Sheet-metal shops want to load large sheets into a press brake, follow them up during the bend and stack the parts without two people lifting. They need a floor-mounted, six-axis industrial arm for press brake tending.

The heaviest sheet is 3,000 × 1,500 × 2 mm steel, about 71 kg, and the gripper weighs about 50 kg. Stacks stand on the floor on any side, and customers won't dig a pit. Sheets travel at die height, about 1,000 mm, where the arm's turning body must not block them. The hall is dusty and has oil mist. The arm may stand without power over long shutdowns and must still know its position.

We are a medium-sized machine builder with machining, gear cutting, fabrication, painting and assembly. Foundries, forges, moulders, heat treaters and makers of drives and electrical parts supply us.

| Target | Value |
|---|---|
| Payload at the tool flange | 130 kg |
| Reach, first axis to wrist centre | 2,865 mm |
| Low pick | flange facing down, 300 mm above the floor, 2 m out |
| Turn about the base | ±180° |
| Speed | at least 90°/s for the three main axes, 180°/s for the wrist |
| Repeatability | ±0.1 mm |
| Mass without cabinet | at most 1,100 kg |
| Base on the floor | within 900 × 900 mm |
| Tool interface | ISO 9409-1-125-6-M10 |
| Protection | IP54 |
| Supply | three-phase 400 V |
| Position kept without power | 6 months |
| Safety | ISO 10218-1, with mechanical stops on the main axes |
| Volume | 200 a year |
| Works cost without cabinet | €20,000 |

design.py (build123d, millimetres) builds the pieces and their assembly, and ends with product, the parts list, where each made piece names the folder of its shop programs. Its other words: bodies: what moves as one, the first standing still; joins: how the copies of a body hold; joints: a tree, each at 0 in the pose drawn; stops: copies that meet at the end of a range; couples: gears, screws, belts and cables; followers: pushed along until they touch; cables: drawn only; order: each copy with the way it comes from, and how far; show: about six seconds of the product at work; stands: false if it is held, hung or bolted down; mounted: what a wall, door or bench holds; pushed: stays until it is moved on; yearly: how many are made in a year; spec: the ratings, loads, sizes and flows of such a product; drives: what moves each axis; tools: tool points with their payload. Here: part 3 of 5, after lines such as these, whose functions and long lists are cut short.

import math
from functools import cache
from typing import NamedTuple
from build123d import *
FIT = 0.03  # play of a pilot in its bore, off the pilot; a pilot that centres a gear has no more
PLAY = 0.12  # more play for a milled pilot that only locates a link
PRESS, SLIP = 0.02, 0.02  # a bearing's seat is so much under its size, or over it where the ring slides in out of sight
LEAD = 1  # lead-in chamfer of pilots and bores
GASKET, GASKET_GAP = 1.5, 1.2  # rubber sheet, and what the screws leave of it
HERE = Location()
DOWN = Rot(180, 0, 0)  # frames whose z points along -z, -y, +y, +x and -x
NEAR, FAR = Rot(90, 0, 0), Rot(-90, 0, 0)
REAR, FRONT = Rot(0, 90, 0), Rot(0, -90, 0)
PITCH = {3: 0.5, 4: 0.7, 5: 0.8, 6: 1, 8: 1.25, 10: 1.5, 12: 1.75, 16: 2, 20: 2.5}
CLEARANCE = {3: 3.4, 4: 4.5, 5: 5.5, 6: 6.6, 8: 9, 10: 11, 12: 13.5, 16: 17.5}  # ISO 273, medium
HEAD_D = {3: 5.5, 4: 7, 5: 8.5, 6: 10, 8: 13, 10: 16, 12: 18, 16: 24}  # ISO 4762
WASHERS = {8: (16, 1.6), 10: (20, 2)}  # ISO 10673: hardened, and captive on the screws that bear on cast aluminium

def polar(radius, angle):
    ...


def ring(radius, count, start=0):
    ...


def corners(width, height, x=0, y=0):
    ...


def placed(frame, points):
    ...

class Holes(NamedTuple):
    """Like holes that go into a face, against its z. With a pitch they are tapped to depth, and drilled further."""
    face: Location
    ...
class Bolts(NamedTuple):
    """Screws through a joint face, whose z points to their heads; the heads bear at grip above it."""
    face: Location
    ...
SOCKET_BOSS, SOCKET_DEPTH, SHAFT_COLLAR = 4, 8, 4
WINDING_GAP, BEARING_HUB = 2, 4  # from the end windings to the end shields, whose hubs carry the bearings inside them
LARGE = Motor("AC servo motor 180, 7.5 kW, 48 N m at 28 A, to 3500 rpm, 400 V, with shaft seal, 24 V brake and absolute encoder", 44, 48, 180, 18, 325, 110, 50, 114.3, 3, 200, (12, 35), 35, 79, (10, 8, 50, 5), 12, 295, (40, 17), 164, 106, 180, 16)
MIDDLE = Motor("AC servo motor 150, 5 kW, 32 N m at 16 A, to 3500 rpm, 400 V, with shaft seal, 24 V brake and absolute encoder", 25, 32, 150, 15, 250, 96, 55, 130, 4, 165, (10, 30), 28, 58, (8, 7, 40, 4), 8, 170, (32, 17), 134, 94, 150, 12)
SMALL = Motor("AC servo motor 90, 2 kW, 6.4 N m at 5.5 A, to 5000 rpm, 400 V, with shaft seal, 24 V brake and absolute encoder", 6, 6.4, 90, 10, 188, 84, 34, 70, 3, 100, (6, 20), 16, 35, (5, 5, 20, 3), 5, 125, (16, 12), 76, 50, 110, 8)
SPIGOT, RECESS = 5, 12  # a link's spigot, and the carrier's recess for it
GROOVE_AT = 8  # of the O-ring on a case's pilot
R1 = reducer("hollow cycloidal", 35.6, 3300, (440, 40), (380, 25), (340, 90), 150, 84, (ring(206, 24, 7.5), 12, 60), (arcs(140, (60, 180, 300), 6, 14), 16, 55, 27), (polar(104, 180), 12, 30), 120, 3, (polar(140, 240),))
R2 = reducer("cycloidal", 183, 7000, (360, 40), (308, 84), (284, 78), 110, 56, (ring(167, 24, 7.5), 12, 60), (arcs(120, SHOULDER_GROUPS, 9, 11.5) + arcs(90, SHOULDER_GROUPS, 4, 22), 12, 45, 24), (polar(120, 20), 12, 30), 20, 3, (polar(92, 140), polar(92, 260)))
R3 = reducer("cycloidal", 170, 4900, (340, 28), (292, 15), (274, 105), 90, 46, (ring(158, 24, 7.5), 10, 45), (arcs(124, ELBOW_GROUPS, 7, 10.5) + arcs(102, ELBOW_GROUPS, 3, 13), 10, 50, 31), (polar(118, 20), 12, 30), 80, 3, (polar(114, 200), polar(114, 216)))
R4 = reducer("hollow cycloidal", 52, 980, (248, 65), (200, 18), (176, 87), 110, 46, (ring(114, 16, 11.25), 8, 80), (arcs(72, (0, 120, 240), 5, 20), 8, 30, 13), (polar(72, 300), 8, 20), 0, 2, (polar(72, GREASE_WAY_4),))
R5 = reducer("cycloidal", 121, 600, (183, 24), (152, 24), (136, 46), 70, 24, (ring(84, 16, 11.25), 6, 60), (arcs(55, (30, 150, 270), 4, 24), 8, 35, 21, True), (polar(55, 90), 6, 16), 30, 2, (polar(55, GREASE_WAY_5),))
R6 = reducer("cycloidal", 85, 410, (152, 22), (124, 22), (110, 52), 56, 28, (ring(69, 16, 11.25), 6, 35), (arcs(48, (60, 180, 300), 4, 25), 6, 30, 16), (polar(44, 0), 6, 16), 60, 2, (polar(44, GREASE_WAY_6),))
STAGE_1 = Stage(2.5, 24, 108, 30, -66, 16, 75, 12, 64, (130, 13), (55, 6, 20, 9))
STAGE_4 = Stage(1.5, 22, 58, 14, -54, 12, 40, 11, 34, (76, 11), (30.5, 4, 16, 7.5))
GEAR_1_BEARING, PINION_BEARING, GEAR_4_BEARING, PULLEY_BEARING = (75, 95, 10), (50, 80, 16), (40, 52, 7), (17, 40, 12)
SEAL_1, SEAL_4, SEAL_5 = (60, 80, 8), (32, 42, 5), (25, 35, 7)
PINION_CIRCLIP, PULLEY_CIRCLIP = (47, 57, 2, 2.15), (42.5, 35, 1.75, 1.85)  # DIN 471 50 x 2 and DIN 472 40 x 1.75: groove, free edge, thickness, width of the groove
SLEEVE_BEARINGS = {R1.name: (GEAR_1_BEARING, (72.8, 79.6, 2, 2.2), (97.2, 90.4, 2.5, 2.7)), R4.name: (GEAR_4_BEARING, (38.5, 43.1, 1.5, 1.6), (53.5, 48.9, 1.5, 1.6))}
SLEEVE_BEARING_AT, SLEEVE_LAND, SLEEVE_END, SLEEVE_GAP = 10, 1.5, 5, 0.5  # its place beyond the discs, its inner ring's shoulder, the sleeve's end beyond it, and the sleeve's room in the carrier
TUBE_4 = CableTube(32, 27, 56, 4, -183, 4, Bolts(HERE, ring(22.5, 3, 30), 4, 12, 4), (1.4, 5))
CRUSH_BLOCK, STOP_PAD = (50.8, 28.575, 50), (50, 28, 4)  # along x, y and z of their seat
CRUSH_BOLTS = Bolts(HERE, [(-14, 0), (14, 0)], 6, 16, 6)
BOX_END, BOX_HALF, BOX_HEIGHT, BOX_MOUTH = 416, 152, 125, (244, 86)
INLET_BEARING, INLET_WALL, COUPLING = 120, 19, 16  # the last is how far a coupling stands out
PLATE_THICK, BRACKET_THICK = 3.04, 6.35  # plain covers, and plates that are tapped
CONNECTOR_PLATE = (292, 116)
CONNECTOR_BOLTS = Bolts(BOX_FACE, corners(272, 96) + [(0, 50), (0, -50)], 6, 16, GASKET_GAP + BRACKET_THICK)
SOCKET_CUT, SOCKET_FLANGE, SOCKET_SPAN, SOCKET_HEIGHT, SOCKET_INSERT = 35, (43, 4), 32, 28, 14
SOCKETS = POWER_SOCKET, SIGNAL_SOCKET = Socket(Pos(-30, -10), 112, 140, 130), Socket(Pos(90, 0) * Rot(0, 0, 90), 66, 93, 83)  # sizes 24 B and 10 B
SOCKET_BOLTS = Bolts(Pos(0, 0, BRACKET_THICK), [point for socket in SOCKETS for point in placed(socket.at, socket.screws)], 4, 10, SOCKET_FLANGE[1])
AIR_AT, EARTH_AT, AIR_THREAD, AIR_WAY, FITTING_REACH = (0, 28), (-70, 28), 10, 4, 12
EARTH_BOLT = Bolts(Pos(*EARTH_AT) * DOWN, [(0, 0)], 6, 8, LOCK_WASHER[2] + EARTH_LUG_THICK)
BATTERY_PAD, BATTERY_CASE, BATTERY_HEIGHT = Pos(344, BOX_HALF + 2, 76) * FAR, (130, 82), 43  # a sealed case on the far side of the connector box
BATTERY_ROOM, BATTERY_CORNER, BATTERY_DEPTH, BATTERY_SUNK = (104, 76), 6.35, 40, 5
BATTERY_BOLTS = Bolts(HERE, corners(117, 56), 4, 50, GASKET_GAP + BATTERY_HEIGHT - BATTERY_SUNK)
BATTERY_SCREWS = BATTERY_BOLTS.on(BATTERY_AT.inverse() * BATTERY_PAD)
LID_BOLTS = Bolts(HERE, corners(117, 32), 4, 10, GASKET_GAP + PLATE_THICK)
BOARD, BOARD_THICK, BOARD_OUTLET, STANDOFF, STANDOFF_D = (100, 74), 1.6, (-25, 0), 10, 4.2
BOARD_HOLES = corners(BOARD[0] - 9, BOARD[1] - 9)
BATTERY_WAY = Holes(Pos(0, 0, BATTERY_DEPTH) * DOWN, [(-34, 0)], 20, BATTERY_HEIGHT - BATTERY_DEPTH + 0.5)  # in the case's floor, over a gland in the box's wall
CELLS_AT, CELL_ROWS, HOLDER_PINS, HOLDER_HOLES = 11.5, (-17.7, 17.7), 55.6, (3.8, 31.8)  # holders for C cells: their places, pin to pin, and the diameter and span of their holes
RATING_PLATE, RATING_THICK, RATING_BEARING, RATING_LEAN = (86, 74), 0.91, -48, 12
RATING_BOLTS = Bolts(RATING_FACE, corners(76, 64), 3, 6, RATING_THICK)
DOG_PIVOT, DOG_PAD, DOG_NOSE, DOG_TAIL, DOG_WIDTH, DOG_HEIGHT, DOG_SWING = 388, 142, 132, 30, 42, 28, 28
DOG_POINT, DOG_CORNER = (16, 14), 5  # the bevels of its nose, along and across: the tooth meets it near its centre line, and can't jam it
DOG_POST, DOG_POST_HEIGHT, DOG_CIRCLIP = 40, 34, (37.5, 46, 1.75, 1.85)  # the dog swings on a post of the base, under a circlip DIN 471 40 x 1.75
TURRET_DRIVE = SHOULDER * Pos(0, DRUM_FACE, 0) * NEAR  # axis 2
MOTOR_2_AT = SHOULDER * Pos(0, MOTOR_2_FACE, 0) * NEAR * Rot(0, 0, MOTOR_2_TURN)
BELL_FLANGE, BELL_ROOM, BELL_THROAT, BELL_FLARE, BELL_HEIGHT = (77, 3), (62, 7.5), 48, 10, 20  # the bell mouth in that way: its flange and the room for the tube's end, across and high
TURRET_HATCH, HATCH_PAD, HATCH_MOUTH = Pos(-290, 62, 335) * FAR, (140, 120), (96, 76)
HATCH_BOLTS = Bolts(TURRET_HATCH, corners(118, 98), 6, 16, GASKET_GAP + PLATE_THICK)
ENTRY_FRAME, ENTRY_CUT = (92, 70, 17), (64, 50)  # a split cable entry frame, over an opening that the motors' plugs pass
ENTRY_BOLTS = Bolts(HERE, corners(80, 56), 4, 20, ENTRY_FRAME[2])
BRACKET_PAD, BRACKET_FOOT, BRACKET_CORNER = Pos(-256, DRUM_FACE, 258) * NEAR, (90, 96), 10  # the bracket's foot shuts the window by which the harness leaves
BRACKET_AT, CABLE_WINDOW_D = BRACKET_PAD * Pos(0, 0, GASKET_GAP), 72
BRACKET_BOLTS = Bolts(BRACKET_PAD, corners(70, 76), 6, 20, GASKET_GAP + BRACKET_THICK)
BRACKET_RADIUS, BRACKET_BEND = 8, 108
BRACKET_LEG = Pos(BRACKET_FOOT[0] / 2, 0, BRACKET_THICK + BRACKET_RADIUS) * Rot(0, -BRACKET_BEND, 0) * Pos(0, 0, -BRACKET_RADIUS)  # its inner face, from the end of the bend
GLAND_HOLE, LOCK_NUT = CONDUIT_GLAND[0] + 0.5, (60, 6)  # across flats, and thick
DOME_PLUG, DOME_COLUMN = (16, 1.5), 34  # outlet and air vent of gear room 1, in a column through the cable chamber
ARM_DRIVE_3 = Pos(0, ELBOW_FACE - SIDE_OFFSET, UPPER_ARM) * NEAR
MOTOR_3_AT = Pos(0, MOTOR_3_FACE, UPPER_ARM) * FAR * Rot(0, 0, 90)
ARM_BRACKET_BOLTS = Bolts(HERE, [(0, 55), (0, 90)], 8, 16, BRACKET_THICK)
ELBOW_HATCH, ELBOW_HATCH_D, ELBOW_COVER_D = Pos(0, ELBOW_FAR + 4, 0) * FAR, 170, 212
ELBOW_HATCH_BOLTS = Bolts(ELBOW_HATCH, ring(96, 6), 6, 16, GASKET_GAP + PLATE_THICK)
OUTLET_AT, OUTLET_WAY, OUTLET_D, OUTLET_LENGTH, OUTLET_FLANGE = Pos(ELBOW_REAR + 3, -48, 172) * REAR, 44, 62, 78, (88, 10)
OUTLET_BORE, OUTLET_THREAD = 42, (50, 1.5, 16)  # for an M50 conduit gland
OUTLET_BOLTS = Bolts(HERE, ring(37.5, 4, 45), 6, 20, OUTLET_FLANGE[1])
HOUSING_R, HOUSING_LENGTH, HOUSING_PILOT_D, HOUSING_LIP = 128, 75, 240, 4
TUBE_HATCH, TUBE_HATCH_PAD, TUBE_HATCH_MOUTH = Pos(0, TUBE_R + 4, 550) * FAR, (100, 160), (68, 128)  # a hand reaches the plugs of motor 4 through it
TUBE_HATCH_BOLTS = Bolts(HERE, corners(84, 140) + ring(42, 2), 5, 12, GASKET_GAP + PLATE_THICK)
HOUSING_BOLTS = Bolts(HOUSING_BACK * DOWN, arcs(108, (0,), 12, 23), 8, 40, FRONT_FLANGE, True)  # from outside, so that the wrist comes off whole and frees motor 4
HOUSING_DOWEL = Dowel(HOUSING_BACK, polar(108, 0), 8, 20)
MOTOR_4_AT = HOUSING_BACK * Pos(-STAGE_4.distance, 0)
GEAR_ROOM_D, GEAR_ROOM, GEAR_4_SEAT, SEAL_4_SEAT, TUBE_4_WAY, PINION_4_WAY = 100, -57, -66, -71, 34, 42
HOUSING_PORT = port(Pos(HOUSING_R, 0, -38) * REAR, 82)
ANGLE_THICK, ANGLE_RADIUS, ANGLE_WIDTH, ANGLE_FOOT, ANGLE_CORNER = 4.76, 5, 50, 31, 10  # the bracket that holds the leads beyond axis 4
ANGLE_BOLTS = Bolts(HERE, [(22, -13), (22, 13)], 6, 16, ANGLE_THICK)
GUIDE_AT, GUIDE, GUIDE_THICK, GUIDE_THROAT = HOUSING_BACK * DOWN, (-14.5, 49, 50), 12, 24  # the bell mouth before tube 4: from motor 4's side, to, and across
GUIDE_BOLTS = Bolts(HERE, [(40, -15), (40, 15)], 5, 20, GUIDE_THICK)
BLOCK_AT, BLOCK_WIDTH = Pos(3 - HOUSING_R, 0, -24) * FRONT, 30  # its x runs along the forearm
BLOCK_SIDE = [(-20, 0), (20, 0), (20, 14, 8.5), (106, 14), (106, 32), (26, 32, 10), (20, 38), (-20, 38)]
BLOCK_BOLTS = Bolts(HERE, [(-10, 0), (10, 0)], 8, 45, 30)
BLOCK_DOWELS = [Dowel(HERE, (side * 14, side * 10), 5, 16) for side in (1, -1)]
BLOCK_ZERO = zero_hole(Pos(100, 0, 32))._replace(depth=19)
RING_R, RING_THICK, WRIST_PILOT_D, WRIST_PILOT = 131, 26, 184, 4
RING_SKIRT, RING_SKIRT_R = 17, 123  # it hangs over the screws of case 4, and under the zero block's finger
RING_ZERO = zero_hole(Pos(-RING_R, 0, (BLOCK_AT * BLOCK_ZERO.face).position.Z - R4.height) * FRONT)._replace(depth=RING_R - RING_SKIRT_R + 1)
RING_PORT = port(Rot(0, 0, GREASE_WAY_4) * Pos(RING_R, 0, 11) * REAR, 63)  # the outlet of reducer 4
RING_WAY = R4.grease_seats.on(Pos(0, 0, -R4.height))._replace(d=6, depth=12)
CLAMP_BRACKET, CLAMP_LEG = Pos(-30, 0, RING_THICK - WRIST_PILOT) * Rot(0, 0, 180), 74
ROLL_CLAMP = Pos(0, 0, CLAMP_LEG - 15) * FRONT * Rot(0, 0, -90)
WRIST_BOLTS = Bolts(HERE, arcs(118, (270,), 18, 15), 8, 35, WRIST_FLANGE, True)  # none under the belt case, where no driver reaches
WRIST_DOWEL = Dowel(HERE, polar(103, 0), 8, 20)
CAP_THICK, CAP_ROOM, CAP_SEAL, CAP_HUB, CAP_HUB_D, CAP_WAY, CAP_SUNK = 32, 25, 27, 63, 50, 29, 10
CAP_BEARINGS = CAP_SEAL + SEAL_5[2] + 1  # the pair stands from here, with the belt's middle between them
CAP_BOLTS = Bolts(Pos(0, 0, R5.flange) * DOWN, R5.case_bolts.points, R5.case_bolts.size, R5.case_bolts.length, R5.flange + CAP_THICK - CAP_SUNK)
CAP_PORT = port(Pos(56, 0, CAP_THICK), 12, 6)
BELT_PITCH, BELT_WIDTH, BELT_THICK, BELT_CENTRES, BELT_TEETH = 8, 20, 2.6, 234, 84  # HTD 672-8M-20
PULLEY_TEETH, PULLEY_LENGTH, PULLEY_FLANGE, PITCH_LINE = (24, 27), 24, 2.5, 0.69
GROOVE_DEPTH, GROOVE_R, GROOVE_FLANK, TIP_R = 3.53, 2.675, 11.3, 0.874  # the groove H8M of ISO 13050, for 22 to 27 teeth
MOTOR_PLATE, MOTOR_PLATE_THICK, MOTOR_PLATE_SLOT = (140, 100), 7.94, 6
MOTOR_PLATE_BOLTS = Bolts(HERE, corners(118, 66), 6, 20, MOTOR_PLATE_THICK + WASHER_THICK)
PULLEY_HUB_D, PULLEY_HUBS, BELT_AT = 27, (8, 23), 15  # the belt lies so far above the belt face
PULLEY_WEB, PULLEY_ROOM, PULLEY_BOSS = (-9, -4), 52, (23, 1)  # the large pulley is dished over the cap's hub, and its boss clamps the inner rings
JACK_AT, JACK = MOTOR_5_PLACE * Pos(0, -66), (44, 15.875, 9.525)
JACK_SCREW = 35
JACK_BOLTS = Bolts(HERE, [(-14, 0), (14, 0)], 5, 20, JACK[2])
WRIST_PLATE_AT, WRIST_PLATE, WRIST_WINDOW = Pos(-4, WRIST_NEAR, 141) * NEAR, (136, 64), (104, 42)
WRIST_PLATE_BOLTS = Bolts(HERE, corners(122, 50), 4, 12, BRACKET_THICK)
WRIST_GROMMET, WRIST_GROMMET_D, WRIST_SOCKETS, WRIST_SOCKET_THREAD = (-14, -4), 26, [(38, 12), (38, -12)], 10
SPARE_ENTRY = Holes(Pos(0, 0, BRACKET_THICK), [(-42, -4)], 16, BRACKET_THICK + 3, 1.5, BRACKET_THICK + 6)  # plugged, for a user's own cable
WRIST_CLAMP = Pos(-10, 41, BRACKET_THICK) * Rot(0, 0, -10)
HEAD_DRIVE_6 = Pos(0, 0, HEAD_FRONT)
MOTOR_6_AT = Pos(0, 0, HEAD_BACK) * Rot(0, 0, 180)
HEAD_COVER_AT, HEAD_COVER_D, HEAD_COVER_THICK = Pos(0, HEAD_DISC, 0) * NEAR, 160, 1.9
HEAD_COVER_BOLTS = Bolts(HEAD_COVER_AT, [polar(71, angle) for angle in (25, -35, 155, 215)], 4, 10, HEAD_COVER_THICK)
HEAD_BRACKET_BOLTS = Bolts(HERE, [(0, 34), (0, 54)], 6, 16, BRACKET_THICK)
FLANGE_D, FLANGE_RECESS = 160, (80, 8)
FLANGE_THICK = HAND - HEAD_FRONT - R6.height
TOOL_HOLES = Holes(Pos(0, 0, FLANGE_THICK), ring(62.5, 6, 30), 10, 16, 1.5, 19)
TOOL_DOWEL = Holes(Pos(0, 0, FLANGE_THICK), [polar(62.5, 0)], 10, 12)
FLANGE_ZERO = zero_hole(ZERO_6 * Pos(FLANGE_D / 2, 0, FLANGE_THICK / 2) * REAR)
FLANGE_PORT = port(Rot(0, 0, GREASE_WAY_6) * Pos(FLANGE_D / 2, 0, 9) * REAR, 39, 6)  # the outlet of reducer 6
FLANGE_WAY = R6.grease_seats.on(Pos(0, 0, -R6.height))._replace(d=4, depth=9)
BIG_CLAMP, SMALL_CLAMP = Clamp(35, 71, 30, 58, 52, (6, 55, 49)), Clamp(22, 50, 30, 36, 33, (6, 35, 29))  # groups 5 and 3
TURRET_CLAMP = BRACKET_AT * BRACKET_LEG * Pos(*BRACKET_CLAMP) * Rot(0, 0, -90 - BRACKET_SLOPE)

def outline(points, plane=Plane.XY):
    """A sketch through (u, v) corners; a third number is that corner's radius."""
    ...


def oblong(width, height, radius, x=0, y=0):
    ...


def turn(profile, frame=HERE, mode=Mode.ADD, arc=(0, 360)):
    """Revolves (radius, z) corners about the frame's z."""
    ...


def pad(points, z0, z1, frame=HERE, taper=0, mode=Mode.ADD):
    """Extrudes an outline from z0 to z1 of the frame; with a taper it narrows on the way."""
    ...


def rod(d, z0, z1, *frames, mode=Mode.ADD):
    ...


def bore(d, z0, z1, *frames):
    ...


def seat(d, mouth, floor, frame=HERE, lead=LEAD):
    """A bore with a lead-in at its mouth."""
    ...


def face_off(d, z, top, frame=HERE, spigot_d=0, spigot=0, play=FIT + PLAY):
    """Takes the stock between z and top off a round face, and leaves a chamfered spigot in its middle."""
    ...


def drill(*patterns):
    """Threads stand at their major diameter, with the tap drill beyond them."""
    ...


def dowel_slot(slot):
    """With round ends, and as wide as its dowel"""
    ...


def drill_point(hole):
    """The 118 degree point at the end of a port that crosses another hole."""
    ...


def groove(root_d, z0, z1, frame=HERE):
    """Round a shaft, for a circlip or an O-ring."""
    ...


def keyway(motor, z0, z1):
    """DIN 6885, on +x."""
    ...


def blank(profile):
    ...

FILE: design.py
def make_axis_4_bell_mouth():
    """Its throat is narrower than tube 4, so that the twisting leads can't touch the tube's end."""
    near, far, width = GUIDE
    with BuildPart() as guide:
        pad(oblong(far - near, width, 4, (near + far) / 2), 0, GUIDE_THICK)
        turn([(0, 0), (GUIDE_THROAT / 2, 0), (GUIDE_THROAT / 2, GUIDE_THICK, BELL_FLARE), (far, GUIDE_THICK), (far, GUIDE_THICK + 1), (0, GUIDE_THICK + 1)], mode=Mode.SUBTRACT)
        drill(GUIDE_BOLTS.clear)
    return guide.part


def gear_housing_profile():
    """From the lip at the back: the seats for seal and bearing, the gear room and the pilot of reducer 4."""
    back, lip, pilot_r, floor = -HOUSING_LENGTH, -HOUSING_LENGTH - HOUSING_LIP, R4.pilot_d / 2, -R4.pilot - 2
    lip_r, seal_r, bearing_r = (HOUSING_PILOT_D + PLAY) / 2, SEAL_4[1] / 2, (GEAR_4_BEARING[1] + SLIP) / 2
    return ([(lip_r + LEAD, lip), (lip_r, lip + LEAD), (lip_r, back), (TUBE_4_WAY / 2, back), (TUBE_4_WAY / 2, SEAL_4_SEAT), (seal_r, SEAL_4_SEAT), (seal_r, GEAR_4_SEAT - 0.5), (seal_r + 0.5, GEAR_4_SEAT),
             (bearing_r, GEAR_4_SEAT), (bearing_r, GEAR_ROOM - 0.5), (bearing_r + 0.5, GEAR_ROOM), (GEAR_ROOM_D / 2, GEAR_ROOM), (GEAR_ROOM_D / 2, floor), (pilot_r, floor), (pilot_r, -LEAD), (pilot_r + LEAD, 0)],
            [(HOUSING_R - 0.5, lip), (HOUSING_R, lip + 0.5), (HOUSING_R, -3.5), (HOUSING_R - 3.5, 0)])

def make_roll_gear_housing():
    with BuildPart() as housing:
        blank(gear_housing_profile())
        seat(SMALL.pilot_d, 0, SMALL.pilot + 0.5, MOTOR_4_AT, 0.5)
        bore(PINION_4_WAY, 0, HOUSING_LENGTH - R4.pilot, MOTOR_4_AT)
        pad(corners(200, 80), 0, 10, BLOCK_AT, mode=Mode.SUBTRACT)
        drill(R4.case_bolts.tapped, HOUSING_BOLTS.tapped, HOUSING_DOWEL.above, GUIDE_BOLTS.on(GUIDE_AT).tapped, SMALL.bolts.on(MOTOR_4_AT).tapped, HOUSING_PORT)
        drill(BLOCK_BOLTS.on(BLOCK_AT).tapped, *(dowel.on(BLOCK_AT).below for dowel in BLOCK_DOWELS))
    return housing.part


def spigot(d):
    """A spigot under z = 0, for the recess of a carrier."""
    return [((d - FIT) / 2 - LEAD, -SPIGOT), ((d - FIT) / 2, LEAD - SPIGOT), ((d - FIT) / 2, 0)]


def output_ring_profile():
    """As turned; the carrier's seat is then milled round the spigot, inside the skirt."""
    floor, way_r, pilot_r = RING_THICK - WRIST_PILOT, TUBE_4.d / 2, (WRIST_PILOT_D + PLAY) / 2
    return ([(RING_SKIRT_R, -RING_SKIRT), (RING_SKIRT_R, -SPIGOT), (way_r, -SPIGOT), (way_r, floor - LEAD), (way_r + LEAD, floor), (pilot_r, floor), (pilot_r, RING_THICK - LEAD), (pilot_r + LEAD, RING_THICK)],
            [(RING_R - LEAD, -RING_SKIRT), (RING_R, LEAD - RING_SKIRT), (RING_R, RING_THICK - 0.5), (RING_R - 0.5, RING_THICK)])


def make_roll_output_ring():
    down, top = Pos(0, 0, -R4.height), Pos(0, 0, RING_THICK)
    with BuildPart() as output:
        blank(output_ring_profile())
        face_off(2 * RING_SKIRT_R, 0, -RING_SKIRT, HERE, R4.recess_d, SPIGOT, FIT)
        carrier = R4.carrier_bolts.on(down)
        drill(carrier.clear, carrier.sunk(9), WRIST_BOLTS.on(top).tapped_through(RING_THICK), WRIST_DOWEL.on(top).below)
        dowel_slot(R4.dowel.on(down).slot)
        drill(TUBE_4.bolts.on(Pos(0, 0, RING_THICK - WRIST_PILOT)).tapped, ANGLE_BOLTS.on(CLAMP_BRACKET).tapped, R4.grease_seats.on(down), RING_PORT, RING_ZERO)
        drill_point(RING_PORT)
        drill(RING_WAY)
    return output.part


def bearing_cap_profile():
    """It closes the back of reducer 5; the shaft's seal and then its two bearings sit in the hub."""
    pilot_r, seal_r, bearing_r, rim_r, hub_r = R5.pilot_d / 2, SEAL_5[1] / 2, (PULLEY_BEARING[1] - PRESS) / 2, R5.case_d / 2, CAP_HUB_D / 2
    return ([(pilot_r + LEAD, 0), (pilot_r, LEAD), (pilot_r, CAP_ROOM), (CAP_WAY / 2, CAP_ROOM), (CAP_WAY / 2, CAP_SEAL), (seal_r, CAP_SEAL), (seal_r, CAP_BEARINGS - 0.5), (seal_r + 0.5, CAP_BEARINGS),
             (bearing_r, CAP_BEARINGS), (bearing_r, CAP_HUB - 0.5), (bearing_r + 0.5, CAP_HUB)],
            [(rim_r - 0.5, 0), (rim_r, 0.5), (rim_r, CAP_THICK - 0.5), (rim_r - 0.5, CAP_THICK), (hub_r, CAP_THICK), (hub_r, CAP_HUB - 0.5), (hub_r - 0.5, CAP_HUB)])


CAP_SCREWS = CAP_BOLTS._replace(face=HERE, grip=CAP_THICK - CAP_SUNK)
CAP_GROOVE = PULLEY_CIRCLIP[0], CAP_BEARINGS + 2 * PULLEY_BEARING[2], CAP_BEARINGS + 2 * PULLEY_BEARING[2] + PULLEY_CIRCLIP[3]


def make_axis_5_bearing_cap():
    with BuildPart() as cap:
        blank(bearing_cap_profile())
        bore(*CAP_GROOVE)
        drill(CAP_SCREWS.clear, CAP_SCREWS.sunk(CAP_SUNK), CAP_PORT)
    return cap.part


def pulley_r(count):
    return count * BELT_PITCH / math.pi / 2 - PITCH_LINE


def pulley_profile(count):
    """HTD 8M, with one flange and a hub: the two pulleys face opposite ways and guide the belt between them."""
    bore_r, hub_r, radius = SMALL.shaft_d / 2, PULLEY_HUB_D / 2, pulley_r(count)
    rim = [(radius + 4, PULLEY_FLANGE), (radius, PULLEY_FLANGE), (radius, PULLEY_LENGTH)]
    low, web = (-PULLEY_HUBS[0], 0) if count == PULLEY_TEETH[0] else (-PULLEY_HUBS[1], PULLEY_WEB[0])
    high, dish_ = (PULLEY_LENGTH, []) if count == PULLEY_TEETH[0] else (PULLEY_BOSS[1], [(PULLEY_ROOM / 2, PULLEY_BOSS[1]), (PULLEY_ROOM / 2, PULLEY_LENGTH - 0.3), (PULLEY_ROOM / 2 + 0.3, PULLEY_LENGTH)])
    return [(bore_r + 0.3, low), (bore_r, low + 0.3), (bore_r, high - 0.3), (bore_r + 0.3, high), *dish_], [(hub_r, low), (hub_r, web), (radius + 4, web), *rim]


def pulley_teeth(count):
    """Each groove has a round root, flanks that open outward, and rounded tips."""
    radius, apex = pulley_r(count), GROOVE_R / math.sin(math.radians(GROOVE_FLANK))
    half = (apex + GROOVE_R) * math.tan(math.radians(GROOVE_FLANK))
    gap = outline([(GROOVE_R, half), (-apex, 0, GROOVE_R), (GROOVE_R, -half)])
    with BuildSketch() as section:
        Circle(radius)
        with PolarLocations(radius - GROOVE_DEPTH + GROOVE_R, count):
            add(gap, mode=Mode.SUBTRACT)
        fillet(section.vertices().filter_by(lambda vertex: vertex.center().length > radius - 0.01), TIP_R)
    return section.sketch


def pulley(count):
    with BuildPart() as wheel:
        blank(pulley_profile(count))
        if count == PULLEY_TEETH[1]:
            turn([(PULLEY_BOSS[0] / 2, PULLEY_WEB[1]), (PULLEY_ROOM / 2, PULLEY_WEB[1]), (PULLEY_ROOM / 2, PULLEY_BOSS[1]), (PULLEY_BOSS[0] / 2, PULLEY_BOSS[1])], mode=Mode.SUBTRACT)
        keyway(SMALL, -PULLEY_LENGTH, 2 * PULLEY_LENGTH)
        with BuildSketch(Plane.XY.offset(PULLEY_FLANGE)) as grooves:
            Circle(pulley_r(count) + 1)
            add(pulley_teeth(count), mode=Mode.SUBTRACT)
        extrude(grooves.sketch, PULLEY_LENGTH, mode=Mode.SUBTRACT)
    return wheel.part


def make_motor_pulley():
    return pulley(PULLEY_TEETH[0])


def make_reducer_pulley():
    return pulley(PULLEY_TEETH[1])


def tool_flange_profile():
    recess_r, floor = FLANGE_RECESS[0] / 2, FLANGE_THICK - FLANGE_RECESS[1]
    return ([(0, -SPIGOT), (0, floor), (recess_r, floor), (recess_r, FLANGE_THICK - LEAD), (recess_r + LEAD, FLANGE_THICK)],
            [*spigot(R6.recess_d), (FLANGE_D / 2 - 1.5, 0), (FLANGE_D / 2, 1.5), (FLANGE_D / 2, FLANGE_THICK - 1.5), (FLANGE_D / 2 - 1.5, FLANGE_THICK)])


def make_tool_flange():
    down = Pos(0, 0, -R6.height)
    with BuildPart() as flange:
        blank(tool_flange_profile())
        carrier = R6.carrier_bolts.on(down)
        drill(carrier.clear, carrier.sunk(FLANGE_THICK - carrier.grip), TOOL_HOLES, TOOL_DOWEL, FLANGE_ZERO, R6.grease_seats.on(down), FLANGE_PORT)
        dowel_slot(R6.dowel.on(down).slot)
        drill_point(FLANGE_PORT)
        drill(FLANGE_WAY)
    return flange.part


def outlet_profile():
    """The harness enters the elbow through it; the thread takes an M50 conduit gland."""
    thread_r, thread_from, flange_r, flange = OUTLET_THREAD[0] / 2, OUTLET_LENGTH - OUTLET_THREAD[2], OUTLET_FLANGE[0] / 2, OUTLET_FLANGE[1]
    return ([(OUTLET_BORE / 2 + 2, 0), (OUTLET_BORE / 2, 2), (OUTLET_BORE / 2, thread_from - 4), (thread_r + 0.3, thread_from - 4), (thread_r + 0.3, thread_from), (thread_r, thread_from), (thread_r, OUTLET_LENGTH)],
            [(flange_r, 0), (flange_r, flange - 1), (flange_r - 1, flange), (OUTLET_D / 2, flange), (OUTLET_D / 2, OUTLET_LENGTH - 1), (OUTLET_D / 2 - 1, OUTLET_LENGTH)])


def make_cable_outlet():
    with BuildPart() as outlet:
        blank(outlet_profile())
        drill(OUTLET_BOLTS.clear)
    return outlet.part


def make_roll_zero_block():
    """Its finger lies over the output ring's skirt: with axis 4 at zero, one pin goes through both."""
    with BuildPart() as block:
        pad(BLOCK_SIDE, -BLOCK_WIDTH / 2, BLOCK_WIDTH / 2, NEAR)
        drill(BLOCK_BOLTS.clear, BLOCK_BOLTS.sunk(8), BLOCK_ZERO, BLOCK_DOWELS[0].above)
        dowel_slot(BLOCK_DOWELS[1].slot)
    return block.part


def make_stop_dog():
    """The turret's tooth swings it against a stop, either way, so that axis 1 has a full turn and nearly two degrees more each way.
    With the block fully upset, the tooth still bears on its flat flank, 22 from the bevel."""
    half, (along_, across) = DOG_WIDTH / 2, DOG_POINT
    flank = [(0, half), (along_ - DOG_NOSE, half, DOG_CORNER), (-DOG_NOSE, half - across, DOG_CORNER)]
    with BuildPart() as dog:
        with BuildSketch() as plan:
            Circle(DOG_TAIL)
            add(outline(flank + [(x, -y, *corner) for x, y, *corner in flank[::-1]]))
            fillet(plan.vertices().filter_by_position(Axis.X, -DOG_TAIL, -1), 12)
        extrude(amount=DOG_HEIGHT)
        bore(DOG_POST, 0, DOG_HEIGHT)
    return dog.part


CRUSH_SEATS = CRUSH_BOLTS.sunk(CRUSH_BLOCK[2] - CRUSH_BOLTS.grip)


def make_crush_block():
    """A length of flat bar. The heads of its screws lie 10 below the deepest that it is upset."""
    with BuildPart() as block:
        pad(corners(*CRUSH_BLOCK[:2]), 0, CRUSH_BLOCK[2])
        drill(CRUSH_BOLTS.clear, CRUSH_SEATS)
    return block.part


JACK_HOLE = Holes(Pos(0, -JACK[1] / 2, JACK[2] / 2) * NEAR, [(0, 0)], 5, JACK[1] + 2, 0.8, JACK[1] + 4)


def make_battery_case():
    """It keeps water and the harness off the battery board, whose lead leaves through its floor."""
    with BuildPart() as case:
        pad(oblong(*BATTERY_CASE, 8), 0, BATTERY_HEIGHT)
        pad(oblong(*BATTERY_ROOM, BATTERY_CORNER), 0, BATTERY_DEPTH, mode=Mode.SUBTRACT)
        drill(BATTERY_SCREWS.clear, BATTERY_SCREWS.sunk(BATTERY_SUNK), LID_BOLTS.on(DOWN).tapped, BATTERY_WAY)
    return case.part


def make_belt_jack():
    """Its screw pushes the motor plate away from axis 5, and a nut locks it."""
    with BuildPart() as jack:
        pad(corners(*JACK[:2]), 0, JACK[2])
        drill(JACK_BOLTS.clear, JACK_HOLE)
    return jack.part


# ================================================================ pieces cut from sheet
def plate(points, thick, *holes):
    """A flat piece; each further argument is a diameter and its places."""
    pad(points, 0, thick) if points else None
    for d, places in holes:
        bore(d, -1, thick + 1, *(Pos(x, y) for x, y in places))


def screw_holes(bolts):
    return CLEARANCE[bolts.size], bolts.points


def make_connector_plate():
    with BuildPart() as panel:
        plate(oblong(*CONNECTOR_PLATE, 8), BRACKET_THICK, screw_holes(CONNECTOR_BOLTS), (SOCKET_BOLTS.size, SOCKET_BOLTS.points), (AIR_THREAD, [AIR_AT]), (EARTH_BOLT.size, [EARTH_AT]))
        for socket in SOCKETS:
            pad(oblong(socket.cut, SOCKET_CUT, 2), 0, BRACKET_THICK, socket.at, mode=Mode.SUBTRACT)
    return panel.part


def make_battery_lid():
    """It carries the battery board, so that the cells come out with it."""
    with BuildPart() as lid:
        plate(oblong(*BATTERY_CASE, 8), PLATE_THICK, screw_holes(LID_BOLTS), (STANDOFF_D, BOARD_HOLES))
    return lid.part


def make_connector_gasket():
    with BuildPart() as gasket:
        plate(oblong(*CONNECTOR_PLATE, 8), GASKET, screw_holes(CONNECTOR_BOLTS))
        pad(oblong(*BOX_MOUTH, 12), 0, GASKET, mode=Mode.SUBTRACT)
    return gasket.part


def make_battery_gasket():
    """One lies under the case and one under the lid."""
    with BuildPart() as gasket:
        plate(oblong(*BATTERY_CASE, 8), GASKET, screw_holes(BATTERY_BOLTS), screw_holes(LID_BOLTS))
        pad(oblong(*BATTERY_ROOM, BATTERY_CORNER), 0, GASKET, mode=Mode.SUBTRACT)
    return gasket.part


def make_turret_cover():
    with BuildPart() as lid:
        plate(oblong(*HATCH_PAD, 14), PLATE_THICK, screw_holes(HATCH_BOLTS), (ENTRY_BOLTS.size, ENTRY_BOLTS.points))
        pad(oblong(*ENTRY_CUT, 4), 0, PLATE_THICK, mode=Mode.SUBTRACT)
    return lid.part


def make_turret_gasket():
    with BuildPart() as gasket:
        plate(oblong(*HATCH_PAD, 14), GASKET, screw_holes(HATCH_BOLTS))
        pad(oblong(*HATCH_MOUTH, 14), 0, GASKET, mode=Mode.SUBTRACT)
    return gasket.part


def make_elbow_cover():
    with BuildPart() as lid:
        rod(ELBOW_COVER_D, 0, PLATE_THICK)
        plate(None, PLATE_THICK, screw_holes(ELBOW_HATCH_BOLTS))
    return lid.part


def make_elbow_gasket():
    with BuildPart() as gasket:
        rod(ELBOW_COVER_D, 0, GASKET)
        plate(None, GASKET, screw_holes(ELBOW_HATCH_BOLTS), (ELBOW_HATCH_D, [(0, 0)]))
    return gasket.part


def make_forearm_cover():
    with BuildPart() as lid:
        plate(oblong(*TUBE_HATCH_PAD, 12), PLATE_THICK, screw_holes(TUBE_HATCH_BOLTS))
    return lid.part


def make_forearm_gasket():
    with BuildPart() as gasket:
        plate(oblong(*TUBE_HATCH_PAD, 12), GASKET, screw_holes(TUBE_HATCH_BOLTS))
        pad(oblong(*TUBE_HATCH_MOUTH, 14), 0, GASKET, mode=Mode.SUBTRACT)
    return gasket.part


def make_head_cover():
    with BuildPart() as lid:
        rod(HEAD_COVER_D, 0, HEAD_COVER_THICK)
        pad(corners(200, 40, 0, 90), 0, HEAD_COVER_THICK, mode=Mode.SUBTRACT)
        plate(None, HEAD_COVER_THICK, screw_holes(HEAD_COVER_BOLTS))
    return lid.part


def make_rating_plate():
    with BuildPart() as label:
        plate(oblong(*RATING_PLATE, 3), RATING_THICK, screw_holes(RATING_BOLTS))
    return label.part


def make_motor_plate():
    """It slides in its slots to tension the belt."""
    with BuildPart() as slide:
        plate(oblong(*MOTOR_PLATE, 8), MOTOR_PLATE_THICK, (SMALL.pilot_d, [(0, 0)]), (SMALL.screw[0], SMALL.bolts.points))
        with BuildSketch() as slots:
            with Locations(*MOTOR_PLATE_BOLTS.points):
                SlotCenterToCenter(MOTOR_PLATE_SLOT, CLEARANCE[MOTOR_PLATE_BOLTS.size], rotation=90)
        extrude(slots.sketch, MOTOR_PLATE_THICK, mode=Mode.SUBTRACT)
    return slide.part


def make_wrist_plate():
    half, high = WRIST_PLATE[0] / 2, WRIST_PLATE[1] / 2
    edge = [(half, -high, 3), (half, high, 3), (20, high, 3), (20, high + 30, 3), (-40, high + 30, 3), (-40, high, 3), (-half, high, 3), (-half, -high, 3)]
    with BuildPart() as lid:
        plate(edge, BRACKET_THICK, screw_holes(WRIST_PLATE_BOLTS), (WRIST_GROMMET_D, [WRIST_GROMMET]), (WRIST_SOCKET_THREAD, WRIST_SOCKETS), (SPARE_ENTRY.d, SPARE_ENTRY.points),
              (SMALL_CLAMP.screw[0], placed(WRIST_CLAMP, SMALL_CLAMP.bolts.points)))
    return lid.part


def clamp_strip(clamp, bolts, tail):
    """A tee: the clamp sits across its head, and two screws hold its tail."""
    half, deep, end = clamp.width / 2, clamp.depth / 2, bolts.points[-1][1] + 12
    edge = [(half, -deep, 3), (half, deep, 3), (tail / 2, deep + 4, 3), (tail / 2, end, 6), (-tail / 2, end, 6), (-tail / 2, deep + 4, 3), (-half, deep, 3), (-half, -deep, 3)]
    with BuildPart() as strip:
        plate(edge, BRACKET_THICK, screw_holes(bolts), (clamp.screw[0], clamp.bolts.points))
    return strip.part


def make_arm_cable_bracket():
    return clamp_strip(BIG_CLAMP, ARM_BRACKET_BOLTS, 40)


def make_head_cable_bracket():
    return clamp_strip(SMALL_CLAMP, HEAD_BRACKET_BOLTS, 26)


BRACKET_EDGE = [(-BRACKET_FOOT[0] / 2, side * BRACKET_FOOT[1] / 2, BRACKET_CORNER) for side in (1, -1)] + [(BRACKET_FOOT[0] / 2, side * BRACKET_FOOT[1] / 2) for side in (-1, 1)]
BRACKET_WING = [(0, -24), (84, -24, 10), (92, -42, 6), (122, -52, 6), (142, 22, 6), (112, 31, 10), (90, 24), (0, 24)]  # the leg, from the end of the bend


def make_turret_cable_bracket():
    """Its foot holds the conduit's gland over the turret's window, and its leg the clamp that keeps the loop above the stop dog."""
    centre, half = Pos(BRACKET_FOOT[0] / 2, 0, BRACKET_THICK + BRACKET_RADIUS), BRACKET_WING[-1][1]
    with BuildPart() as bracket:
        plate(BRACKET_EDGE, BRACKET_THICK, screw_holes(BRACKET_BOLTS), (GLAND_HOLE, [(0, 0)]))
        revolve(outline(corners(2 * half, BRACKET_THICK, 0, BRACKET_THICK / 2), Plane.YZ.offset(centre.position.X)), Axis(centre * NEAR), BRACKET_BEND)
        pad(BRACKET_WING, 0, -BRACKET_THICK, BRACKET_LEG)
        bore(BIG_CLAMP.screw[0], -BRACKET_THICK, 0, *(BRACKET_AT.inverse() * TURRET_CLAMP * Pos(x, y) for x, y in BIG_CLAMP.bolts.points))
    return bracket.part


def make_window_gasket():
    with BuildPart() as gasket:
        plate(oblong(*BRACKET_FOOT, BRACKET_CORNER), GASKET, screw_holes(BRACKET_BOLTS), (CABLE_WINDOW_D, [(0, 0)]))
    return gasket.part


def make_roll_clamp_bracket():
    """A strip bent once: its foot lies along x, and its leg stands on x = 0."""
    side = [(ANGLE_FOOT, 0), (ANGLE_FOOT, ANGLE_THICK), (ANGLE_THICK, ANGLE_THICK, ANGLE_RADIUS), (ANGLE_THICK, CLAMP_LEG), (0, CLAMP_LEG), (0, 0, ANGLE_RADIUS + ANGLE_THICK)]
    with BuildPart() as bracket:
        pad(side, -ANGLE_WIDTH / 2, ANGLE_WIDTH / 2, NEAR)
        fillet(bracket.edges().filter_by(Axis.Z).group_by(Axis.X)[-1], ANGLE_CORNER)
        drill(ANGLE_BOLTS.clear, SMALL_CLAMP.bolts.on(ROLL_CLAMP).tapped_through(ANGLE_THICK))
    return bracket.part


def make_battery_board():
    """Two lithium C cells of 8.5 Ah keep the six encoders counting for 13 months with the cabinet off."""
    with BuildPart() as board:
        d, span = HOLDER_HOLES
        plate(oblong(*BOARD, 2), BOARD_THICK, (3.2, BOARD_HOLES), (d, [(CELLS_AT + side * span / 2, row) for row in CELL_ROWS for side in (1, -1)]))
    return board.part


# ================================================================ bought units
def motor_zones(motor):
    """Along the shaft: the front bearing, the stack, the rear bearing and the brake, each from and to."""
    width, stack, brake = motor.side // 9, -motor.flange - WINDING_GAP - motor.winding, -0.81 * motor.length
    return (-4 - width, -4), (stack - motor.stack, stack), (brake + 3, brake + 3 + width), (-0.94 * motor.length, brake)


def motor_diameters(motor):
    """Shaft in the bearings, bearings, rotor core and stator."""
    return motor.shaft_d + 5, 2 * (motor.shaft_d + 5), motor.rotor_d, motor.stator_d


def motor_section(motor, side):
    """Square, with a channel down each corner for the screws."""
    half, root, radius = side / 2, motor.bolt_circle / 2 * math.sqrt(0.5) - HEAD_D[motor.screw[0]] / 2 - 3, HEAD_D[motor.screw[0]] / 2 + 2
    quarter = [(half, root - 3, 2), (root, root, radius), (root - 3, half, 2)]
    return [(*placed(Rot(0, 0, angle), [point[:2]])[0], point[2]) for angle in (0, 90, 180, 270) for point in quarter]


def motor_frame(motor):
    front, stack, rear, brake = motor_zones(motor)
    journal, bearing, _, stator = motor_diameters(motor)
    half, cut, hub, shield = motor.side / 2, motor.side // 14, bearing / 2 + BEARING_HUB, stack[0] - motor.winding - WINDING_GAP
    with BuildPart() as frame:
        pad([(half, half - cut), (half - cut, half), (cut - half, half), (-half, half - cut), (-half, cut - half), (cut - half, -half), (half - cut, -half), (half, cut - half)], -motor.flange, 0)
        pad(motor_section(motor, motor.side), -motor.length, -motor.flange)
        turn([(0, 0), ((motor.pilot_d - FIT) / 2, 0), ((motor.pilot_d - FIT) / 2, motor.pilot - 0.5), (motor.pilot_d / 2 - 0.5, motor.pilot), (0, motor.pilot)])
        # Cooling grooves along the stack, or the whole of a small motor, and the seams of the brake housing
        pitch, seams = motor.side / 9, (-0.72 * motor.length - (rear[1] - rear[0]) / 2, brake[0] - 4)
        for angle in (0, 90, 180, 270):
            end = -motor.length * (1 if motor is SMALL and angle else 0.6)
            with Locations(*[Rot(0, 0, angle) * Pos(half, k * pitch, (end + front[0]) / 2) for k in (-1.5, -0.5, 0.5, 1.5)]):
                Box(4, pitch / 2, front[0] - end - 8, mode=Mode.SUBTRACT)
        with Locations(*[Rot(0, 0, angle) * Pos(half, 0, z) for angle in (0, 90, 180, 270) for z in seams]):
            Box(2, motor.side, 1.5, mode=Mode.SUBTRACT)
        rod(motor.threads[0] + 10, -6, 0, motor.sockets[0])
        turn([(0, motor.pilot), (journal / 2 + 0.3, motor.pilot), (journal / 2 + 0.3, front[1]), (bearing / 2, front[1]), (bearing / 2, front[0]), (hub, front[0]), (hub, -motor.flange), (stator / 2, -motor.flange),
              (stator / 2, shield), (hub, shield), (hub, rear[1]), (bearing / 2, rear[1]), (bearing / 2, brake[1] + 1), (stator / 2, brake[1] + 1), (stator / 2, brake[0]), (journal / 2, brake[0]), (journal / 2, -motor.length), (0, -motor.length)], mode=Mode.SUBTRACT)
        turn([(motor.o_ring / 2 - 0.2, 0), (motor.o_ring / 2 + 2.6, 0), (motor.o_ring / 2 + 2.6, -1.6), (motor.o_ring / 2 - 0.2, -1.6)], mode=Mode.SUBTRACT)
        drill(motor.bolts.clear, Holes(motor.sockets[0], [(0, 0)], motor.threads[0], SOCKET_DEPTH + 2))
    return frame.part


def motor_cap(motor):
    end, radius = -motor.length - motor.cap, motor.cap_d / 2
    with BuildPart() as cap:
        if motor is SMALL:
            pad(motor_section(motor, motor.cap_d), end, -motor.length)
        else:
            turn([(0, end), (radius - 14, end), (radius - 12, end + 3), (radius - 1, end + 5, 7), (radius, -motor.length), (0, -motor.length)])
            bore(0.3 * motor.cap_d, end, end + 1)
        rod(motor.threads[1] + 8, -12, 0, motor.sockets[1])
        bore(0.6 * motor.cap_d, end + 8, -motor.length)
        drill(Holes(motor.sockets[1], [(0, 0)], motor.threads[1], SOCKET_DEPTH + 2))
    return cap.part


def key_place(motor):
    return Pos(motor.shaft_d / 2 - motor.key[3], 0, motor.shaft - 2 - motor.key[2] / 2) * REAR


def key_slot(motor, frame):
    with BuildSketch() as slot:
        SlotOverall(motor.key[2], motor.key[0])
    extrude(frame * slot.sketch, motor.key[1], mode=Mode.SUBTRACT)


def shaft_end(motor, z):
    """The centre hole for an end screw."""
    return Holes(Pos(0, 0, z), [(0, 0)], motor.end_screw, round(2.6 * motor.end_screw), PITCH[motor.end_screw])


def motor_rotor(motor):
    _, stack, _, brake = motor_zones(motor)
    journal, _, core, _ = (d / 2 for d in motor_diameters(motor))
    shaft, tail, collar = motor.shaft_d / 2 - 0.005, -motor.length - motor.cap / 2, SHAFT_COLLAR
    with BuildPart() as rotor:
        turn([(0, motor.shaft), (shaft - 0.5, motor.shaft), (shaft, motor.shaft - 0.5), (shaft, collar), (journal - 0.02, collar), (journal - 0.02, stack[1]), (core, stack[1]), (core, stack[0]), (journal - 0.02, stack[0]),
              (journal - 0.02, brake[0] + 1), (4.5, brake[0] + 1), (4.5, tail), (0, tail)])
        key_slot(motor, key_place(motor))
        drill(shaft_end(motor, motor.shaft))
    return rotor.part


def sleeve(inner, outer, z0, z1):
    with BuildPart() as tube:
        turn([(inner / 2, z0), (outer / 2, z0), (outer / 2, z1), (inner / 2, z1)])
    return tube.part


def motor_stator(motor):
    """The stack, with its end windings."""
    low, high = motor_zones(motor)[1]
    _, _, core, stator = (d / 2 for d in motor_diameters(motor))
    over = motor.winding
    with BuildPart() as stack:
        turn([(core + 1, low), (core + 3, low), (core + 3, low - over, 3), (stator - 3, low - over, 3), (stator - 3, low), (stator, low),
              (stator, high), (stator - 3, high), (stator - 3, high + over, 3), (core + 3, high + over, 3), (core + 3, high), (core + 1, high)])
    return stack.part


def motor_encoder(motor):
    """Bearing block, and the board on its posts."""
    top, d = -motor.length, 0.55 * motor.cap_d
    with BuildPart() as encoder:
        rod(d, top - 0.3 * motor.cap, top)
        rod(4, top - 0.55 * motor.cap, top, *(Pos(x, y) for x, y in ring(d / 2 - 4, 3)))
        bore(9.1, top - motor.cap, top)
        rod(d, top - 0.55 * motor.cap - 1.6, top - 0.55 * motor.cap)
        pad(corners(10, 10), top - 0.55 * motor.cap - 3, top - 0.55 * motor.cap - 1.6)
    return encoder.part


MOTOR_SHARES = {"frame": 0.32, "stator": 0.3, "rotor": 0.2, "brake": 0.125, "bearing": 0.0125, "encoder": 0.005, "cap": 0.025}  # of the mass


@cache
def motor_parts(motor):
    front, _, _, brake = motor_zones(motor)
    journal, bearing, _, stator = motor_diameters(motor)
    return {"frame": motor_frame(motor), "stator": motor_stator(motor), "rotor": motor_rotor(motor), "brake": sleeve(journal + 1, stator, *brake),
            "bearing": sleeve(journal, bearing, *front), "encoder": motor_encoder(motor), "cap": motor_cap(motor)}


def make_key(motor):
    with BuildPart() as key:
        with BuildSketch():
            SlotOverall(motor.key[2], motor.key[0])
        extrude(amount=motor.key[1])
    return key.part


class Inside(NamedTuple):
    """The layout in a reducer, from its back: planet gears, hold flange, two discs, output flange."""
    planets: float
    hold: float
    discs: float
    output: float
    room_r: float
    race_r: float
    crank_r: float
    throw: float
    unit_r: float


def inside(unit):
    total, radius = unit.pilot + unit.height, unit.pilot_d / 2
    room_r = (radius + unit.carrier_d / 2) / 2
    race_r = room_r - 0.14 * radius
    return Inside(-unit.pilot, 0.12 * total - unit.pilot, 0.28 * total - unit.pilot, 0.54 * total - unit.pilot, room_r, race_r, (unit.input_d / 2 + race_r) / 2, radius / 100, (race_r - unit.input_d / 2) / 2)


def reducer_case(unit):
    """Flange, pilot with its O-ring groove, and the ring of pins, whose teeth aren't drawn"""
    lay, radius, nose, groove_r = inside(unit), (unit.pilot_d - FIT) / 2, unit.height - 4, unit.o_rings[0] / 2
    notch = [(radius, -GROOVE_AT - 0.7 * unit.cord), (groove_r, -GROOVE_AT - 0.7 * unit.cord), (groove_r, -GROOVE_AT + 0.7 * unit.cord), (radius, -GROOVE_AT + 0.7 * unit.cord)]
    with BuildPart() as case:
        turn([(lay.room_r, -unit.pilot), (radius - LEAD, -unit.pilot), (radius, LEAD - unit.pilot), *notch, (radius, 0), (unit.case_d / 2 - 1, 0), (unit.case_d / 2, 1), (unit.case_d / 2, unit.flange - 1), (unit.case_d / 2 - 1, unit.flange),
              (radius, unit.flange), (radius, nose - LEAD), (radius - LEAD, nose), (lay.room_r, nose), (lay.room_r, lay.output), (unit.carrier_d / 2, lay.output), (unit.carrier_d / 2, lay.discs), (lay.room_r, lay.discs)])
        drill(unit.case_bolts.clear)
    return case.part


def crank_points(unit):
    return ring(inside(unit).crank_r, 3, unit.crank_at)


def post_points(unit):
    return placed(Rot(0, 0, 60), crank_points(unit))

def sleeve_bearing(unit):
    """The frames of the two faces of a hollow reducer's sleeve bearing: at its shoulders, and at its snap rings."""
    shoulders = Pos(0, 0, inside(unit).output + SLEEVE_BEARING_AT)
    return shoulders, shoulders * Pos(0, 0, SLEEVE_BEARINGS[unit.name][0][2])


def reducer_carrier(unit):
    """Output flange and hold flange, joined by three posts; the cranks run between them."""
    lay, way_r, radius, width = inside(unit), unit.input_d / 2 + 0.05, unit.carrier_d / 2, inside(unit).discs - inside(unit).hold
    groove_r = unit.o_rings[1] / 2
    notch = [(groove_r + 1.3 * unit.cord, unit.height), (groove_r + 1.3 * unit.cord, unit.height - 0.8 * unit.cord), (groove_r - 0.1, unit.height - 0.8 * unit.cord), (groove_r - 0.1, unit.height)]
    with BuildPart() as carrier:
        turn([(way_r, lay.output), (lay.race_r, lay.output), (lay.race_r, lay.output + width), (radius, lay.output + width), (radius, unit.height - 0.5), (radius - 0.5, unit.height), *notch,
              (unit.recess_d / 2 + 0.5, unit.height), (unit.recess_d / 2, unit.height - 0.5), (unit.recess_d / 2, unit.height - RECESS - 4), (way_r, unit.height - RECESS - 4)])
        turn([(way_r, lay.hold), (lay.race_r, lay.hold), (lay.race_r, lay.discs), (way_r, lay.discs)])
        rod(lay.unit_r, lay.discs, lay.output, *(Pos(x, y) for x, y in post_points(unit)))
        bore(0.6 * lay.unit_r, lay.hold, lay.output + width / 2, *(Pos(x, y) for x, y in crank_points(unit)))
        if unit.name in SLEEVE_BEARINGS:
            (_, outside, _), _, (root, _, _, groove_width) = SLEEVE_BEARINGS[unit.name]
            shoulders, snap_rings = sleeve_bearing(unit)
            bore(unit.input_d + 2 * SLEEVE_GAP, lay.hold, unit.height)
            bore(outside, 0, unit.height, shoulders)
            bore(root, 0, groove_width, snap_rings)
        if unit.grease:
            bore(6, lay.output, unit.height, *(Pos(x, y) for x, y in unit.grease))
        drill(unit.carrier_bolts.tapped._replace(drilled=0), unit.dowel.below)
    return carrier.part


def reducer_disc(unit):
    """The second disc is the same, thrown the other way. Their lobes aren't drawn"""
    lay = inside(unit)
    with BuildPart() as disc:
        rod(unit.carrier_d - 2 * lay.throw - 0.6, 0, (lay.output - lay.discs) / 2 - 0.5)
        plate(None, lay.output - lay.discs, (unit.input_d + 2 * lay.throw + 2, [(0, 0)]), (lay.unit_r + 2 * lay.throw + 2, post_points(unit)), (0.9 * lay.unit_r, crank_points(unit)))
    return disc.part


def reducer_crank(unit):
    """A crankshaft with its two eccentrics, and its planet gear at the pitch circle."""
    lay = inside(unit)
    middle = (lay.discs + lay.output) / 2
    with BuildPart() as crank:
        rod(0.6 * lay.unit_r, lay.hold - 2, lay.output + (lay.discs - lay.hold) / 2)
        rod(2 * lay.unit_r - 0.4, lay.planets + 3, lay.hold - 1)
        rod(0.9 * lay.unit_r, lay.discs + 0.25, middle, Pos(lay.throw, 0))
        rod(0.9 * lay.unit_r, middle, lay.output - 0.25, Pos(-lay.throw, 0))
    return crank.part


PULLEY_SHAFT = (CAP_BEARINGS + 2 * PULLEY_BEARING[2] - 0.5, PULLEY_BOSS[1] + PULLEY_HUBS[1] - 0.5)  # where it starts behind reducer 5, and its length
PULLEY_SHAFT_END = Pos(0, 0, SMALL.shaft - sum(PULLEY_SHAFT)) * DOWN  # a frame in which that shaft ends as motor 5's does


def reducer_input(unit):
    """The input gear at its pitch circle: a sleeve for a centre gear, a shaft for a pulley, or bored and keyed for a motor."""
    lay, radius = inside(unit), unit.input_d / 2
    with BuildPart() as gear:
        if unit in (R1, R4):
            stage = STAGE_1 if unit is R1 else STAGE_4
            face, flange_r = stage.at + stage.web, (stage.sleeve_flange[0] - FIT) / 2
            (journal_d, _, width), (root, _, _, groove_width), _ = SLEEVE_BEARINGS[unit.name]
            shoulders, snap_rings = sleeve_bearing(unit)
            turn([(stage.bore / 2, face), (flange_r - 0.5, face), (flange_r, face + 0.5), (flange_r, face + stage.sleeve_flange[1]), (radius, face + stage.sleeve_flange[1]), (radius, lay.output), (stage.bore / 2, lay.output)])
            turn([(stage.bore / 2, -SLEEVE_BEARING_AT), (journal_d / 2 + SLEEVE_LAND, -SLEEVE_BEARING_AT), (journal_d / 2 + SLEEVE_LAND, 0), (journal_d / 2, 0), (journal_d / 2, width + SLEEVE_END), (stage.bore / 2, width + SLEEVE_END)], shoulders)
            groove(root, 0, groove_width, snap_rings)
            drill(stage.bolts.on(Pos(0, 0, stage.at)).tapped_through(stage.sleeve_flange[1]))
        elif unit is R5:
            start, end, shaft_r, journal_r = -PULLEY_SHAFT[0], -sum(PULLEY_SHAFT), SMALL.shaft_d / 2 - 0.005, PULLEY_BEARING[0] / 2
            land_r = SEAL_5[0] / 2  # ground for the seal, behind a cone that lets the lip onto it
            turn([(0, end), (shaft_r - 0.5, end), (shaft_r, end + 0.5), (shaft_r, start), (journal_r, start), (journal_r, -CAP_BEARINGS), (land_r - 1.5, -CAP_BEARINGS), (land_r, 5 - CAP_BEARINGS),
                  (land_r, lay.planets + 1), (radius, lay.planets + 1), (radius, lay.discs), (0, lay.discs)])
            key_slot(SMALL, PULLEY_SHAFT_END * key_place(SMALL))
            drill(shaft_end(SMALL, SMALL.shaft)._replace(face=Pos(0, 0, end) * DOWN))
        else:
            motor, frame, *_ = COAXIAL[unit.name]
            draw = draw_screw(unit).on(frame)
            rod(unit.input_d, SHAFT_COLLAR + 2, motor.shaft + draw.grip + draw.size + 2, frame)
            seat(motor.shaft_d, SHAFT_COLLAR + 2, motor.shaft, frame, 0.5)
            pad(corners(motor.keyway_to, motor.key[0], motor.keyway_to / 2), 0, motor.shaft, frame, mode=Mode.SUBTRACT)
            drill(draw.clear, draw.sunk(draw.size + 2))
    return gear.part


# The motor before a coaxial reducer, its place, and the length and grip of the screw that draws the input gear onto its shaft
COAXIAL = {R2.name: (LARGE, TURRET_DRIVE.inverse() * MOTOR_2_AT, 55, 34), R3.name: (MIDDLE, ARM_DRIVE_3.inverse() * MOTOR_3_AT, 110, 93), R6.name: (SMALL, HEAD_DRIVE_6.inverse() * MOTOR_6_AT, 45, 35)}


def draw_screw(unit):
    motor, _, length, grip = COAXIAL[unit.name]
    return Bolts(Pos(0, 0, motor.shaft), [(0, 0)], motor.end_screw, length, grip)


LIP = 0.12  # of its section, by which a reducer's seal presses on the carrier


def sleeve_bearing_parts(unit):
    if unit.name not in SLEEVE_BEARINGS:
        return {}
    size, on_sleeve, in_carrier = SLEEVE_BEARINGS[unit.name]
    (shoulders, snap_rings), (inner, outer) = sleeve_bearing(unit), make_bearing_rings(size)
    return {"inner ring": shoulders * inner, "sleeve snap ring": snap_rings * make_circlip(on_sleeve), "outer ring": shoulders * outer, "carrier snap ring": snap_rings * make_circlip(in_carrier)}


def reducer_parts(unit):
    lay = inside(unit)
    return {"case": reducer_case(unit), "carrier": reducer_carrier(unit), "input gear": reducer_input(unit), "disc": reducer_disc(unit), "crank": reducer_crank(unit),
            "main bearing": sleeve(2 * lay.race_r + 0.06, 2 * lay.room_r, lay.hold + 0.1, lay.discs - 0.1), "seal": sleeve(unit.carrier_d - LIP * (2 * lay.room_r - unit.carrier_d), 2 * lay.room_r, unit.height - 11, unit.height - 4),
            **sleeve_bearing_parts(unit)}


def make_bearing_rings(size):
    """The inner ring with its race, and the outer ring with the balls as one track"""
    d, outside, width = size
    shoulder, pitch_r, ball_r = d + 0.316 * (outside - d), (d + outside) / 4, 0.14 * (outside - d)
    with BuildPart() as inner:
        add(sleeve(d, shoulder, 0, width))
        with Locations((0, 0, width / 2)):
            Torus(pitch_r, ball_r + 0.03, mode=Mode.SUBTRACT)
    with BuildPart() as outer:
        add(sleeve(shoulder + 0.5, outside, 0, width))
        with Locations((0, 0, width / 2)):
            Torus(pitch_r, ball_r)
    return inner.part, outer.part


def make_lip_seal(size):
    """Drawn as fitted: free, it is 0.3 over its seat and 1 under its shaft"""
    d, outside, width = size
    with BuildPart() as seal:
        turn([(outside / 2, 0), (outside / 2, width), (outside / 2 - 1.5, width), (outside / 2 - 1.5, 1.5), (d / 2 + 2, 1.5), (d / 2 + 1.5, width - 1), (d / 2, width - 1.5), (d / 2 + 0.8, 0)])
    return seal.part


def make_o_ring(d, cord):
    with BuildPart() as ring_:
        Torus((d + cord) / 2, cord / 2)
    return ring_.part


def make_belt():
    """Round both pulleys' tips, with motor 5 at the origin and axis 5 along -y. Its teeth aren't drawn"""
    with BuildPart() as belt:
        for grown, mode in ((BELT_THICK, Mode.ADD), (0, Mode.SUBTRACT)):
            small, large = (pulley_r(count) + grown for count in PULLEY_TEETH)
            lean = math.degrees(math.asin((large - small) / BELT_CENTRES))
            (x0, y0), (x1, y1) = polar(small, lean), polar(large, lean)
            with BuildSketch():
                with BuildLine():
                    ThreePointArc((x0, y0), (0, small), (-x0, y0))
                    Line((-x0, y0), (-x1, y1 - BELT_CENTRES))
                    ThreePointArc((-x1, y1 - BELT_CENTRES), (0, -large - BELT_CENTRES), (x1, y1 - BELT_CENTRES))
                    Line((x1, y1 - BELT_CENTRES), (x0, y0))
                make_face()
            extrude(amount=BELT_WIDTH, dir=(0, 0, 1), mode=mode)
    return belt.part


def hexagon(across, z0, z1, mode=Mode.ADD):
    pad(ring(across / math.sqrt(3), 6), z0, z1, mode=mode)


KEY_SIZE = {3: 2.5, 4: 3, 5: 4, 6: 5, 8: 6, 10: 8, 12: 10, 16: 14}


@cache
def make_screw(size, length, washer=False):
    """ISO 4762, class 12.9, or with a captive washer ISO 10644, class 10.9."""
    head_r, point, (washer_d, lift) = HEAD_D[size] / 2, min(0.6, 0.12 * size), WASHERS[size] if washer else (0, 0)
    under = [(washer_d / 2, 0), (washer_d / 2, lift)] if washer else []
    with BuildPart() as screw:
        turn([(0, lift - length), (size / 2 - point, lift - length), (size / 2, lift + point - length), (size / 2, 0), *under, (head_r, lift), (head_r, lift + 0.9 * size), (head_r - 0.09 * size, lift + size), (0, lift + size)])
        hexagon(KEY_SIZE[size], lift + 0.45 * size, lift + size, Mode.SUBTRACT)
    return screw.part


def make_tension_screw():
    """ISO 4017, M5: threaded up to its head, which a spanner turns from the open belt side."""
    with BuildPart() as screw:
        turn([(0, -JACK_SCREW), (1.9, -JACK_SCREW), (2.5, 0.6 - JACK_SCREW), (2.5, 0), (0, 0)])
        hexagon(8, 0, 3.5)
    return screw.part


def make_circlip(size):
    """Drawn as an even ring with a gap, without its lugs"""
    root, edge, thick, _ = size
    with BuildPart() as clip:
        add(sleeve(*sorted((root, edge)), 0, thick))
        pad(corners(root, 6, root / 2), 0, thick, mode=Mode.SUBTRACT)
    return clip.part


def make_dowel(dowel):
    """ISO 2338."""
    with BuildPart() as pin:
        rod(dowel.d, 0, dowel.length)
        chamfer(pin.edges().filter_by(GeomType.CIRCLE), 0.1 * dowel.d)
    return pin.part


def make_stop_pad():
    """It takes a touch at jogging speed without a mark, and is peeled off to reach the block's screws."""
    with BuildPart() as buffer:
        pad(oblong(*STOP_PAD[:2], 2), 0, STOP_PAD[2])
    return buffer.part


def make_dome_plug():
    """DIN 909, with a taper thread."""
    with BuildPart() as plug:
        rod(DOME_PLUG[0], -8, 2)
        hexagon(17, 2, 10)
    return plug.part


def make_coupling():
    """A push-in coupling for the grease line, with a taper thread."""
    with BuildPart() as coupling:
        turn([(2, -7), (5, -7), (5, 3), (5.5, 3), (5.5, COUPLING), (2, COUPLING)])
        hexagon(13, 3, 9)
        bore(4, 3, 9)
    return coupling.part


def make_nipple(size):
    """DIN 71412, with a taper thread: it seals before its hexagon seats."""
    with BuildPart() as nipple:
        turn([(0, 1 - size * 0.8), (size / 2, 1 - size * 0.8), (size / 2, 1.5), (2.5, 1.5), (2.5, 7), (3.25, 8.5), (2.2, 11), (0, 11)])
        hexagon(size + 1, 1.5, 5)
    return nipple.part


def make_screw_plug(size):
    """DIN 906."""
    with BuildPart() as plug:
        rod(size, 1 - size * 0.8, 1)
        hexagon(size / 2, -3, 1, Mode.SUBTRACT)
    return plug.part
